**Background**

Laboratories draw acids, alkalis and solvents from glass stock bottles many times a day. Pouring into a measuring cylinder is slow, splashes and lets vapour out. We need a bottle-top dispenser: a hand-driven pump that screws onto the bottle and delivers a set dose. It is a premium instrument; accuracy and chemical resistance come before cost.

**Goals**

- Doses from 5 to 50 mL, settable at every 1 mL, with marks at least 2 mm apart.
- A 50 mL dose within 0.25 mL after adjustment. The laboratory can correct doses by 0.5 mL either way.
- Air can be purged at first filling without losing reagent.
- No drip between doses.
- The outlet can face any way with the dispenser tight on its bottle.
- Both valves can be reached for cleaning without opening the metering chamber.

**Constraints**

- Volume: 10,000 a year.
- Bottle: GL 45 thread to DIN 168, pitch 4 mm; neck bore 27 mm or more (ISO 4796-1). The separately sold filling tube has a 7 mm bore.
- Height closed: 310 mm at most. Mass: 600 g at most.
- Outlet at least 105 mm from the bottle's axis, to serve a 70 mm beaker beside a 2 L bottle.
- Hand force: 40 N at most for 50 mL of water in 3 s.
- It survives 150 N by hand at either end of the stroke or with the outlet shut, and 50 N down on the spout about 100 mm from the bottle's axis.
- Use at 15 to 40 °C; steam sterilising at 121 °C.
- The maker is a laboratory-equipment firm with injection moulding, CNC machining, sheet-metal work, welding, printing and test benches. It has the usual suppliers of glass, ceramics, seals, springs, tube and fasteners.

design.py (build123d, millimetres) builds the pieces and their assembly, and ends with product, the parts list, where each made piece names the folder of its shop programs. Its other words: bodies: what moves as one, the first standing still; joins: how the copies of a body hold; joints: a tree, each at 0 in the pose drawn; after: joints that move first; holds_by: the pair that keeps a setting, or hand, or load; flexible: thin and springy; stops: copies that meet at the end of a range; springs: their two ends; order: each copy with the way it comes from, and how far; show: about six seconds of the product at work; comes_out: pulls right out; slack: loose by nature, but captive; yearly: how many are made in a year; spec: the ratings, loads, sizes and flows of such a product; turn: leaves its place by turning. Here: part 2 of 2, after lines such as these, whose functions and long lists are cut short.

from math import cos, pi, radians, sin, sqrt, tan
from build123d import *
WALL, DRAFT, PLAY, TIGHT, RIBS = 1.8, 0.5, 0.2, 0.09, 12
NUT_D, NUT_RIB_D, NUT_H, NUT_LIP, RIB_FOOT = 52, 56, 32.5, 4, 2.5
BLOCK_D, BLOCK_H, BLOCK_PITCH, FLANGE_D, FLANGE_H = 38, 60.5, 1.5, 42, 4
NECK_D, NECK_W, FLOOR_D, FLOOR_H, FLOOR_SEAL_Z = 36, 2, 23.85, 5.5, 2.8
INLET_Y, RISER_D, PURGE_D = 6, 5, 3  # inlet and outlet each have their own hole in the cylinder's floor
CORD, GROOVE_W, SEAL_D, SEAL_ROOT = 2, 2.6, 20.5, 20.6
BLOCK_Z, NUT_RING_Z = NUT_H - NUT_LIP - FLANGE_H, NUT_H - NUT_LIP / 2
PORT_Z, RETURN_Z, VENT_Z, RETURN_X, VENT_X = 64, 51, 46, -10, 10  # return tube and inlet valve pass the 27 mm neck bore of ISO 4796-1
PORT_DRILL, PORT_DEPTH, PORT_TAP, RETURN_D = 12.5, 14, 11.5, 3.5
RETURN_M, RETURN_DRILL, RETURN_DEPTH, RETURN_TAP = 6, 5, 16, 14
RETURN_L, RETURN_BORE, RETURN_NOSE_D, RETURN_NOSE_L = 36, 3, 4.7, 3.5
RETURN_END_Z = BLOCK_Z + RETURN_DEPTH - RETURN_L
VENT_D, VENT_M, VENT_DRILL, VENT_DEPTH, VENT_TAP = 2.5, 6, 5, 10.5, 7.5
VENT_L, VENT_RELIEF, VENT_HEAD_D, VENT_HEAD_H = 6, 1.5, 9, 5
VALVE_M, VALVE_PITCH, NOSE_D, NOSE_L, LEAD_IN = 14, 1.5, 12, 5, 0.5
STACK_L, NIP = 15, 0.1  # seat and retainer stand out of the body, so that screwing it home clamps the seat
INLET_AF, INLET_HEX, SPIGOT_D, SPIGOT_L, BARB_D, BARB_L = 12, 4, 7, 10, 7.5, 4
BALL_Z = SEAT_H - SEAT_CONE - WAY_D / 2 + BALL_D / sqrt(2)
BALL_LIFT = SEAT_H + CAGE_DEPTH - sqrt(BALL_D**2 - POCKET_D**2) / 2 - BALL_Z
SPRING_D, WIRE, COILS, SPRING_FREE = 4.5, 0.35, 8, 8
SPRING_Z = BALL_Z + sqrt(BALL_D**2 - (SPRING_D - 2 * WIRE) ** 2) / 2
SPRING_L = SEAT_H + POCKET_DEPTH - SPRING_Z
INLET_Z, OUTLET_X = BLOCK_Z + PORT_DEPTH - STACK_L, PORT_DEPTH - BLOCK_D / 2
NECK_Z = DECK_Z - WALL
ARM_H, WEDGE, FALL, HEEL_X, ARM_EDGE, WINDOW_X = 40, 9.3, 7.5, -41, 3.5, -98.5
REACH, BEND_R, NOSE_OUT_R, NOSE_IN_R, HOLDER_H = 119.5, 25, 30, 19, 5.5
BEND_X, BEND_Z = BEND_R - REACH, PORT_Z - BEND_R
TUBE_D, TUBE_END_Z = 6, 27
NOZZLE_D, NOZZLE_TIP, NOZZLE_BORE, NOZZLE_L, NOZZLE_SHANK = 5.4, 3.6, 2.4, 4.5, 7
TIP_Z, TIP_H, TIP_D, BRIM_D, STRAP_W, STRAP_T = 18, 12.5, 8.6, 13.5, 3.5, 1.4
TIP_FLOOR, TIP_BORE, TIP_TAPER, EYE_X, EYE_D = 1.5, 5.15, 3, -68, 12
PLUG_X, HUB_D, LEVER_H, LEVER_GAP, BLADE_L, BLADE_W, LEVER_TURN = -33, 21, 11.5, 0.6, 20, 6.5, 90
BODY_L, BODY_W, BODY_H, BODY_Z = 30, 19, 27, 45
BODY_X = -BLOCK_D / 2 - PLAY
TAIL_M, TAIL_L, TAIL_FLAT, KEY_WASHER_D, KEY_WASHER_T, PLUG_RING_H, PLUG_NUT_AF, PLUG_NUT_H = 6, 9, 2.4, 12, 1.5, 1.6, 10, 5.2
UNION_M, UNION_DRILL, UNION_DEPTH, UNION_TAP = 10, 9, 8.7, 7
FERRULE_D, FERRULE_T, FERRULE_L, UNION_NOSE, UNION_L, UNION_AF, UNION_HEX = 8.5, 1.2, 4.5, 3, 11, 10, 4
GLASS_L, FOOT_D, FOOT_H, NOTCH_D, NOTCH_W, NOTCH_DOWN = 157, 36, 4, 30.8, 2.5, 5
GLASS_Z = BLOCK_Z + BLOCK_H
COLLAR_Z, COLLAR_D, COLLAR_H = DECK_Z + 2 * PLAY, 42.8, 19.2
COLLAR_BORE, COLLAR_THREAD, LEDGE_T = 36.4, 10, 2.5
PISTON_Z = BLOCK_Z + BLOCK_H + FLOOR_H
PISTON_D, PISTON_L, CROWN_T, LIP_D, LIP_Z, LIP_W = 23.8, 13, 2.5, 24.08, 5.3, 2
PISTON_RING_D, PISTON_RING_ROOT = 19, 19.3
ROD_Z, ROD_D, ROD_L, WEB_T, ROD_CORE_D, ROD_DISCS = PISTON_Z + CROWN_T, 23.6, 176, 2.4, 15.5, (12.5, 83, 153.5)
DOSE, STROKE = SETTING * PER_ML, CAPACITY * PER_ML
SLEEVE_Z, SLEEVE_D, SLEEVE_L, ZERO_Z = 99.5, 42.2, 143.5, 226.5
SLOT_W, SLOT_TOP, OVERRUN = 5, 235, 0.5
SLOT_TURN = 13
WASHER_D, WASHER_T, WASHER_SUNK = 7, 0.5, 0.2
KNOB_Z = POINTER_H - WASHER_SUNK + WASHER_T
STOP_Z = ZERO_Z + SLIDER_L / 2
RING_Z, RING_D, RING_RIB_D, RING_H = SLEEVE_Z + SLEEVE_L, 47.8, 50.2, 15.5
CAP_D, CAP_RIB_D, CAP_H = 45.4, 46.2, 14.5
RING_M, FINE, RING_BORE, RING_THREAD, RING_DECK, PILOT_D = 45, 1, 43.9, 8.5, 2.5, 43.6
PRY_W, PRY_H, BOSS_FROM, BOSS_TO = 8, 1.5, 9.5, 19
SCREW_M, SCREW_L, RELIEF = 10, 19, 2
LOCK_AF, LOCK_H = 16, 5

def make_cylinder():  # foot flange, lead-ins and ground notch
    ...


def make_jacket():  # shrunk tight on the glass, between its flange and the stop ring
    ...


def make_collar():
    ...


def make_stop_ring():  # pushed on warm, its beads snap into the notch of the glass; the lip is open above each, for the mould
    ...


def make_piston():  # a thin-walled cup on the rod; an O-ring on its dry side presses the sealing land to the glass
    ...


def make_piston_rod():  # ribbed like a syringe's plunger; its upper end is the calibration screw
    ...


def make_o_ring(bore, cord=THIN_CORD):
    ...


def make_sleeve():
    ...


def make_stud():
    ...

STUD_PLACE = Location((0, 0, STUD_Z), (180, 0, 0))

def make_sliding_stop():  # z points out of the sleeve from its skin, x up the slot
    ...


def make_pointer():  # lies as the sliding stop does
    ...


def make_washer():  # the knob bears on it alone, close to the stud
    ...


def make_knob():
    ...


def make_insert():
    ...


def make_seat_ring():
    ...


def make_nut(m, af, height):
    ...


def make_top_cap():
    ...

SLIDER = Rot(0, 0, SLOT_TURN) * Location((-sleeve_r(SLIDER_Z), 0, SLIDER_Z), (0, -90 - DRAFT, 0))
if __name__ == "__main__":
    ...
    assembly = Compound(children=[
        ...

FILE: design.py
        Location((0, 0, GLASS_Z + FLOOR_SEAL_Z)) * make_o_ring(SEAL_D, CORD),  # Cylinder O-ring-1
        Location((0, 0, GLASS_Z)) * make_cylinder(),  # Cylinder-1
        Location((0, 0, GLASS_Z + FOOT_H)) * make_jacket(),  # Jacket-1
        Location((0, 0, COLLAR_Z)) * make_collar(),  # Collar-1
        Location((0, 0, STOP_Z)) * make_stop_ring(),  # Stop ring-1

        Location((0, 0, SLEEVE_Z), (0, 0, SLOT_TURN)) * make_sleeve(),  # Sleeve-1
        SLIDER * make_sliding_stop(),  # Sliding stop-1
        SLIDER * STUD_PLACE * make_stud(),  # Stud-1
        SLIDER * make_pointer(),  # Pointer-1
        SLIDER * Pos(0, 0, KNOB_Z - WASHER_T) * make_washer(),  # Washer-1
        SLIDER * Pos(0, 0, KNOB_Z) * make_knob(),  # Knob-1
        SLIDER * Location((0, 0, KNOB_Z), (180, 0, 0)) * make_insert(),  # Insert-1
        Location((0, 0, PISTON_Z)) * make_piston(),  # Piston-1
        Location((0, 0, PISTON_Z + LIP_Z)) * make_o_ring(PISTON_RING_D, CORD),  # Piston O-ring-1
        Location((0, 0, ROD_Z)) * make_piston_rod(),  # Piston rod-1
        Location((0, 0, RING_Z), (0, 0, SLOT_TURN)) * make_seat_ring(),  # Seat ring-1
        Location((0, 0, RING_Z + BOSS_TO)) * make_nut(SCREW_M, LOCK_AF, LOCK_H),  # Lock nut-1
        Location((0, 0, RING_Z + RING_H)) * make_top_cap(),  # Top cap-1
    ])

WHITE, BLUE, GREY = "#ececea plastic", "#14a9e8 plastic", "#35434b plastic"
HANG, LOWEST = 20, DOSE - STROKE - OVERRUN
LOOSEN, RELEASE = 270, -0.375
UNLOCK = 360 * (RING_H + CAP_H - WALL - BOSS_TO - LOCK_H) / FINE
SLOT = Plane(SLIDER)
KNOB_AT, KNOB_AXIS, SLOT_AXIS = list(SLOT.origin), list(SLOT.z_dir), list(SLOT.x_dir)
UP, DOWN, FRONT, BACK = [0, 0, 1], [0, 0, -1], [-1, 0, 0], [1, 0, 0]
INTAKE, SPOUT = [0, INLET_Y, INLET_Z - INLET_HEX - SPIGOT_L + 1], [-REACH, 0, TUBE_END_Z - NOZZLE_L + 1]
LIFTED = {"stroke.slide": 5, "inlet": BALL_LIFT, "outlet": BALL_LIFT}
FREED = {"clamp": LOOSEN, "release": RELEASE}


def thread(male, d, pitch, start, end):
    """A thread between two points, or two heights on the piece's axis."""
    start, end = (p if isinstance(p, list) else [0, 0, p] for p in (start, end))
    return {"male": male, "d": d, "pitch": pitch, "from": start, "to": end}


product = {
    "name": "Bottle-top dispenser, 5 to 50 mL",
    "yearly": 10000,
    "pieces": {
        "Valve block": {"folder": "valve_block", "material": "PTFE", "finish": "white plastic", "threads": [
            thread(True, BLOCK_D, BLOCK_PITCH, BLOCK_H, NECK_Z + NECK_W - BLOCK_Z),
            thread(False, VALVE_M, VALVE_PITCH, [0, INLET_Y, 0], [0, INLET_Y, PORT_TAP]),
            thread(False, VALVE_M, VALVE_PITCH, [-BLOCK_D / 2, 0, PORT_Z - BLOCK_Z], [PORT_TAP - BLOCK_D / 2, 0, PORT_Z - BLOCK_Z]),
            thread(False, RETURN_M, FINE, [RETURN_X, 0, 0], [RETURN_X, 0, RETURN_TAP]),
            thread(False, VENT_M, FINE, [BLOCK_D / 2, 0, VENT_Z - BLOCK_Z], [BLOCK_D / 2 - VENT_TAP, 0, VENT_Z - BLOCK_Z])]},
        "Inlet valve": {"folder": "inlet_valve", "material": "PTFE", "finish": "white plastic", "threads": [
            thread(True, VALVE_M, VALVE_PITCH, STACK_L - NOSE_L, 0)]},
        "Outlet valve": {"folder": "outlet_valve", "material": "PTFE", "finish": "white plastic", "threads": [
            thread(True, VALVE_M, VALVE_PITCH, NOSE_L, PORT_DEPTH)]},
        "Recirculation body": {"folder": "recirculation_body", "material": "PTFE", "finish": "white plastic", "threads": [
            thread(False, UNION_M, FINE, *([BODY_X - BODY_L - PLUG_X + x, 0, PORT_Z - BODY_Z] for x in (0, UNION_TAP)))]},
        "Plug": {"folder": "plug", "material": "PTFE", "finish": "white plastic", "threads": [
            thread(True, TAIL_M, FINE, -TAIL_L, -1)]},
        "Piston": {"folder": "piston", "material": "PTFE", "finish": "white plastic"},
        "Discharge tube": {"folder": "discharge_tube", "material": "PTFE", "finish": "clear", "flexible": True},  # FEP, listed as PTFE like the jacket
        "Nozzle": {"folder": "nozzle", "material": "PTFE", "finish": "white plastic"},
        "Return link": {"folder": "return_link", "material": "PTFE", "finish": "white plastic"},
        "Return tube": {"folder": "return_tube", "material": "PTFE", "finish": "white plastic", "threads": [
            thread(True, RETURN_M, FINE, RETURN_L - RETURN_NOSE_L, RETURN_L - RETURN_DEPTH - FINE)]},
        "Retainer": {"folder": "retainer", "material": "PTFE", "finish": "white plastic"},
        "Bottle nut": {"folder": "bottle_nut", "material": "PP", "finish": GREY},
        "Housing": {"folder": "housing", "material": "PP", "finish": WHITE},
        "Vent cap": {"folder": "vent_cap", "material": "PP", "finish": WHITE, "threads": [
            thread(True, VENT_M, FINE, -VENT_L, -VENT_RELIEF)]},
        "Lever": {"folder": "lever", "material": "PP", "finish": BLUE},
        "Spout arm": {"folder": "spout_arm", "material": "PP", "finish": WHITE},
        "Tip cap": {"folder": "tip_cap", "material": "PP", "finish": GREY, "flexible": True},
        "Collar": {"folder": "collar", "material": "PP", "finish": WHITE, "threads": [
            thread(False, BLOCK_D, BLOCK_PITCH, 0, COLLAR_THREAD)]},
        "Stop ring": {"folder": "stop_ring", "material": "PP", "finish": "black plastic"},
        "Sleeve": {"folder": "sleeve", "material": "PP", "finish": WHITE, "threads": [
            thread(True, RING_M, FINE, SLEEVE_L + RING_THREAD - 0.5, SLEEVE_L + RELIEF)]},
        "Sliding stop": {"folder": "sliding_stop", "material": "PP-GF30", "finish": "black plastic"},
        "Pointer": {"folder": "pointer", "material": "PP", "finish": BLUE},
        "Knob": {"folder": "knob", "material": "PP", "finish": GREY},
        "Piston rod": {"folder": "piston_rod", "material": "PP-GF30", "finish": "black plastic", "threads": [
            thread(True, SCREW_M, FINE, ROD_L, ROD_L - SCREW_L)]},

        "Seat ring": {"folder": "seat_ring", "material": "PP", "finish": BLUE, "threads": [
            thread(False, RING_M, FINE, 0, RING_THREAD),
            thread(False, SCREW_M, FINE, BOSS_FROM, BOSS_TO)]},
        "Top cap": {"folder": "top_cap", "material": "PP", "finish": GREY},
        "Cylinder": {"bought": "precision-bore borosilicate glass cylinder 24 x 32 x 157, flanged, ground outside", "material": "glass", "finish": "clear", "grams": 125},
        "Jacket": {"bought": "FEP heat-shrink sleeve 33 x 0.5, smoked", "material": "PTFE", "finish": "#766a5e plastic", "grams": 16},
        "Valve seat": {"bought": "alumina ball seat 8.5 x 4 x 2.5", "material": "ceramic", "finish": "white plastic", "grams": 0.4},
        "Valve ball": {"bought": "borosilicate glass ball 6", "material": "glass", "finish": "clear", "grams": 0.25},
        "Spring": {"bought": f"Hastelloy C-276 compression spring, wire {WIRE}, outer {SPRING_D}, free length {SPRING_FREE}, {COILS} coils, 0.23 N/mm",
                   "material": "Hastelloy C-276", "finish": "stainless steel", "grams": 0.1},
        # The rings that touch the reagent are perfluoroelastomer; the three of FKM stay dry
        "Cylinder O-ring": {"bought": "ORING 20.5x2", "material": "rubber FFKM"},
        "Valve O-ring": {"bought": "ORING 10x1", "material": "rubber FFKM"},
        "Outlet O-ring": {"bought": "ORING 10x1", "material": "rubber FFKM"},
        "Link O-ring": {"bought": "ORING 5.5x1", "material": "rubber FFKM"},
        "Nut O-ring": {"bought": "ORING 36.5x1", "material": "rubber FKM"},
        "Piston O-ring": {"bought": "ORING 19x2", "material": "rubber FKM"},
        "Plug O-ring": {"bought": "ORING 6x2", "material": "rubber FKM"},
        "Key washer": {"bought": "PTFE stopcock washer 12 x 6 x 1.5, with flat", "material": "PTFE", "finish": "white plastic", "grams": 0.3},
        "Plug nut": {"bought": "ISO4032 M6", "material": "PP", "finish": "white plastic"},
        "Ferrule": {"bought": "PTFE ferrule for 6 mm tube, for flat-bottomed ports", "material": "PTFE", "finish": "white plastic", "grams": 0.2},
        "Tube screw": {"bought": "PPS flangeless fitting screw M10 x 1 for 6 mm tube", "material": "PPS-GF40", "finish": "black plastic", "grams": 1.2,
                       "threads": [thread(True, UNION_M, FINE, UNION_NOSE, UNION_L)]},
        "Washer": {"bought": "ISO7089 M3", "material": "stainless steel 316"},
        "Stud": {"bought": "ISO4017 M3x12", "material": "stainless steel 316"},
        "Insert": {"bought": "INSERT M3x5"},
        "Lock nut": {"bought": "ISO4035 M10x1", "material": "stainless steel 316"},  # with the fine pitch it is sold as ISO 8675
    },
    "bodies": {
        "pump": ["Valve block-1"],
        "nut": ["Bottle nut-1"],
        "piston": ["Piston-1", "Piston O-ring-1", "Piston rod-1"],
        "lock nut": ["Lock nut-1"],
        "sleeve": ["Sleeve-1", "Seat ring-1", "Top cap-1"],
        "slider": ["Pointer-1", "Washer-1"],
        "stop": ["Sliding stop-1", "Stud-1"],
        "knob": ["Knob-1", "Insert-1"],
        "plug": ["Plug-1", "Lever-1", "Key washer-1", "Plug O-ring-1", "Plug nut-1"],
        "tip cap": ["Tip cap-1"],
        "inlet ball": ["Valve ball-1"],
        "outlet ball": ["Valve ball-2"],
    },
    "joins": [
        ["Housing-1", "Valve block-1", "snap"], ["Spout arm-1", "Housing-1", "snap"],
        ["Valve seat-1", "Inlet valve-1", "press"], ["Retainer-1", "Inlet valve-1", "press"],
        ["Valve seat-2", "Outlet valve-1", "press"], ["Retainer-2", "Outlet valve-1", "press"],
        ["Nozzle-1", "Discharge tube-1", "press"],
        ["Ferrule-1", "Discharge tube-1", "crimp"],  # closed on it by the screw
        ["Jacket-1", "Cylinder-1", "press"],  # shrunk on by heat
        ["Insert-1", "Knob-1", "press"],  # knurled, and melted in
        ["Piston-1", "Piston rod-1", "snap"],
        ["Sliding stop-1", "Stud-1", "overmould"],
        ["Stop ring-1", "Cylinder-1", "snap"], ["Lever-1", "Plug-1", "snap"], ["Top cap-1", "Seat ring-1", "snap"],
    ],
    "joints": [
        {"name": "swivel", "type": "hinge", "on": "pump", "moves": "nut", "at": [0, 0, NUT_H], "axis": UP,
         "holds_by": ["Nut O-ring-1", "Bottle nut-1"]},
        {"name": "stroke", "type": "turn-slide", "on": "pump", "moves": "piston", "at": [0, 0, PISTON_Z], "axis": UP,
         "range": [0, STROKE + OVERRUN], "after": {**FREED, "volume": LOWEST}, "holds_by": ["Piston-1", "Cylinder-1"]},
        # The top cap is pried off to reach these two, and the lock nut can then be run right off
        {"name": "calibrate", "type": "screw", "on": "piston", "moves": "sleeve", "at": [0, 0, RING_Z + RING_H], "axis": UP,
         "pitch": FINE, "range": [-540, 540], "after": {"unlock": 540}, "holds_by": ["Lock nut-1", "Seat ring-1"]},
        {"name": "unlock", "type": "screw", "on": "piston", "moves": "lock nut", "at": [0, 0, RING_Z + RING_H], "axis": UP,
         "pitch": FINE, "range": [0, UNLOCK], "holds_by": ["Lock nut-1", "Seat ring-1"]},
        {"name": "volume", "type": "slide", "on": "sleeve", "moves": "slider", "at": KNOB_AT, "axis": SLOT_AXIS,
         "range": [LOWEST, DOSE], "after": FREED, "holds_by": ["Sliding stop-1", "Sleeve-1"]},
        {"name": "release", "type": "slide", "on": "slider", "moves": "stop", "at": KNOB_AT, "axis": KNOB_AXIS,
         "range": [RELEASE, 0], "after": {"clamp": LOOSEN}, "holds_by": ["Knob-1", "Washer-1"]},
        {"name": "clamp", "type": "screw", "on": "stop", "moves": "knob", "at": KNOB_AT, "axis": KNOB_AXIS,
         "pitch": 0.5, "range": [0, 9 * 360], "comes_out": True},
        {"name": "recirculate", "type": "hinge", "on": "pump", "moves": "plug", "at": [PLUG_X, 0, PORT_Z], "axis": UP,
         "range": [0, LEVER_TURN], "holds_by": ["Plug-1", "Recirculation body-1"]},
        {"name": "inlet", "type": "slide", "on": "pump", "moves": "inlet ball", "at": [0, INLET_Y, INLET_Z + BALL_Z], "axis": UP,
         "range": [0, BALL_LIFT], "holds_by": "load"},
        {"name": "outlet", "type": "slide", "on": "pump", "moves": "outlet ball", "at": [OUTLET_X - BALL_Z, 0, PORT_Z], "axis": FRONT,
         "range": [0, BALL_LIFT], "holds_by": "load"},
        # Pulled off the tube's end, the cap swings back by its own weight and hangs under its eye
        {"name": "hang", "type": "ball", "on": "pump", "moves": "tip cap", "at": [EYE_X - STRAP_T / 2, 0, PORT_Z + TUBE_D / 2],
         "axis": [0, -1, 0], "slack": True, "holds_by": ["Tip cap-1", "Discharge tube-1"]},
    ],
    "stops": [
        {"joint": "stroke.slide", "at": 0, "between": ["Piston-1", "Valve block-1"]},
        {"joint": "stroke.slide", "at": STROKE + OVERRUN, "between": ["Sliding stop-1", "Stop ring-1"]},
        {"joint": "volume", "at": DOSE, "between": ["Sliding stop-1", "Stop ring-1"]},
        {"joint": "volume", "at": LOWEST, "between": ["Pointer-1", "Sleeve-1"]},
        {"joint": "unlock", "at": 0, "between": ["Lock nut-1", "Seat ring-1"]},
        {"joint": "unlock", "at": UNLOCK, "between": ["Lock nut-1", "Top cap-1"]},
        {"joint": "release", "at": 0, "between": ["Sliding stop-1", "Sleeve-1"]},
        {"joint": "release", "at": RELEASE, "between": ["Knob-1", "Washer-1"]},
        {"joint": "clamp", "at": 0, "between": ["Knob-1", "Washer-1"]},
        {"joint": "recirculate", "at": 0, "between": ["Lever-1", "Spout arm-1"]},
        {"joint": "recirculate", "at": LEVER_TURN, "between": ["Lever-1", "Spout arm-1"]},
        {"joint": "inlet", "at": 0, "between": ["Valve ball-1", "Valve seat-1"]},
        {"joint": "inlet", "at": BALL_LIFT, "between": ["Valve ball-1", "Retainer-1"]},
        {"joint": "outlet", "at": 0, "between": ["Valve ball-2", "Valve seat-2"]},
        {"joint": "outlet", "at": BALL_LIFT, "between": ["Valve ball-2", "Retainer-2"]},
    ],
    "springs": [{"copy": "Spring-1", "from": ["outlet ball", [OUTLET_X - SPRING_Z, 0, PORT_Z]], "to": ["pump", [OUTLET_X - SPRING_Z - SPRING_L, 0, PORT_Z]]}],
    "order": [
        {"put": ["Valve block-1"]},
        {"put": ["Nut O-ring-1"], "from": UP, "travel": 65},
        {"put": ["Bottle nut-1"], "from": UP, "travel": 95},
        {"put": ["Housing-1"], "from": UP, "travel": 60},
        {"put": ["Vent cap-1"], "from": BACK, "travel": 15},
        {"group": "inlet", "steps": [
            {"put": ["Inlet valve-1"]},
            *({"put": [copy], "from": UP, "travel": 25} for copy in ("Valve seat-1", "Valve ball-1", "Retainer-1", "Valve O-ring-1"))]},
        {"put": ["@inlet"], "from": DOWN, "travel": 45},
        {"group": "outlet", "steps": [
            {"put": ["Outlet valve-1"]},
            {"put": ["Outlet O-ring-1"], "from": FRONT, "travel": 8},
            *({"put": [copy], "from": BACK, "travel": 25} for copy in ("Retainer-2", "Spring-1", "Valve ball-2", "Valve seat-2", "Valve O-ring-2"))]},
        {"put": ["@outlet"], "from": FRONT, "travel": 40},
        {"put": ["Return tube-1"], "from": DOWN, "travel": 35},
        {"group": "link", "steps": [
            {"put": ["Return link-1"]},
            {"put": ["Link O-ring-1"], "from": BACK, "travel": 5},
            {"put": ["Link O-ring-2"], "from": FRONT, "travel": 5}]},
        {"put": ["@link"], "from": FRONT, "travel": 30},
        {"put": ["Cylinder O-ring-1"], "from": UP, "travel": 10},
        {"group": "cylinder", "steps": [{"put": ["Cylinder-1"]}, {"put": ["Jacket-1"], "from": UP, "travel": 160}]},
        {"put": ["@cylinder"], "from": UP, "travel": 10},
        {"put": ["Collar-1"], "from": UP, "travel": 170},
        {"group": "sleeve", "steps": [
            {"put": ["Sleeve-1"]},
            {"group": "stop", "steps": [{"put": ["Stud-1"]}, {"put": ["Sliding stop-1"], "from": KNOB_AXIS, "travel": 20}]},  # moulded round it
            {"put": ["@stop"], "path": [list(SLOT.z_dir * -16), [0, 0, 100]]},
            {"put": ["Pointer-1"], "from": KNOB_AXIS, "travel": 15},
            {"put": ["Washer-1"], "from": KNOB_AXIS, "travel": 10},
            {"group": "knob", "steps": [{"put": ["Knob-1"]}, {"put": ["Insert-1"], "from": list(-SLOT.z_dir), "travel": 10}]},
            {"put": ["@knob"], "from": KNOB_AXIS, "travel": 10}]},
        {"put": ["@sleeve"], "from": UP, "travel": 150},
        {"put": ["Stop ring-1"], "from": UP, "travel": 30},
        {"group": "piston", "steps": [
            {"put": ["Piston rod-1"]},
            *({"put": [copy], "from": DOWN, "travel": 15} for copy in ("Piston O-ring-1", "Piston-1"))]},
        {"put": ["@piston"], "from": UP, "travel": 175},
        {"put": ["Seat ring-1"], "from": UP, "travel": 30},
        {"put": ["Lock nut-1"], "from": UP, "travel": 15},
        {"put": ["Top cap-1"], "from": UP, "travel": 15},
        {"group": "spout", "steps": [
            {"put": ["Spout arm-1"]},
            # The tube is fed in tip first from inside, along its own bend
            {"put": ["Discharge tube-1"], "turn": {"at": [BEND_X, 0, BEND_Z], "axis": [0, 1, 0], "angle": 90},
             "path": [[15, 0, 0], [0, 0, -70]]},
            {"put": ["Nozzle-1"], "from": DOWN, "travel": 10},
            {"put": ["Tip cap-1"], "path": [[35, 0, 0], [0, 0, -60]]},  # its eye slips on the tube, with the tether bent aside
            *({"put": [copy], "from": BACK, "travel": 60} for copy in ("Tube screw-1", "Ferrule-1")),
            {"put": ["Recirculation body-1"], "from": BACK, "travel": 60},
            {"put": ["Plug-1"], "from": UP, "travel": 45},
            *({"put": [copy], "from": DOWN, "travel": 15} for copy in ("Key washer-1", "Plug O-ring-1", "Plug nut-1")),
            {"put": ["Lever-1"], "from": UP, "travel": 20}]},
        {"put": ["@spout"], "from": FRONT, "travel": 40},
    ],
    "show": [
        {"move": {"clamp": LOOSEN, "hang.turn": HANG}, "seconds": 0.5},
        {"move": {"release": RELEASE}, "seconds": 0.1},
        {"move": {"volume": DOSE - STROKE}, "seconds": 0.7},
        {"move": {"release": 0, "clamp": 0}, "seconds": 0.3},
        {"move": {"stroke.slide": 2, "inlet": BALL_LIFT}, "seconds": 0.1},
        {"move": {"stroke.slide": STROKE}, "seconds": 1.4},
        {"move": {"stroke.slide": STROKE - 2, "inlet": 0, "outlet": BALL_LIFT}, "seconds": 0.1},
        {"move": {"stroke.slide": 0}, "seconds": 1.4},
        {"move": {"outlet": 0}, "seconds": 0.1},
        {"move": {"recirculate": LEVER_TURN, "hang.turn": 0}, "seconds": 0.8},
        {"move": {"recirculate": 0}, "seconds": 0.6},
    ],
    "spec": {
        "size": [None, NUT_RIB_D, RING_Z + RING_H + CAP_H],
        "work": [{"drive": "stroke.slide", "by": "hand", "out": "stroke.slide", "travel": STROKE, "newtons": 23}],
        "loads": [
            {"joint": "stroke.slide", "newtons": 150}, {"in": "Cylinder-1", "bar": 3.3},  # a hand's full force, with the outlet shut
            {"joint": "recirculate", "newton_metres": 0.9},
            {"on": "Spout arm-1", "newtons": 50, "way": DOWN, "at": [WINDOW_X, 0, BEND_Z + NOSE_OUT_R]},
        ],
        "flows": [
            {"of": "water", "bar": 0.5, "in": INTAKE, "out": SPOUT, "open": LIFTED, "shut": {**LIFTED, "recirculate": LEVER_TURN}},
            {"of": "water", "bar": 0.5, "in": INTAKE, "out": SPOUT, "open": LIFTED, "shut": {**LIFTED, "inlet": 0}},
            {"of": "water", "bar": 0.5, "in": INTAKE, "out": SPOUT, "open": LIFTED, "shut": {**LIFTED, "outlet": 0}},
            {"of": "water", "bar": 0.5, "in": [0, 0, PISTON_Z - 1], "out": [RETURN_X, 0, RETURN_END_Z + 1],
             "open": {"outlet": BALL_LIFT, "recirculate": LEVER_TURN}, "shut": {"outlet": BALL_LIFT, "recirculate": 0}},
            {"of": "air", "bar": 0, "in": [BLOCK_D / 2 + VENT_HEAD_H - 1, 0, VENT_Z], "out": [VENT_X, 0, BLOCK_Z + 1]},
        ],
    },
}
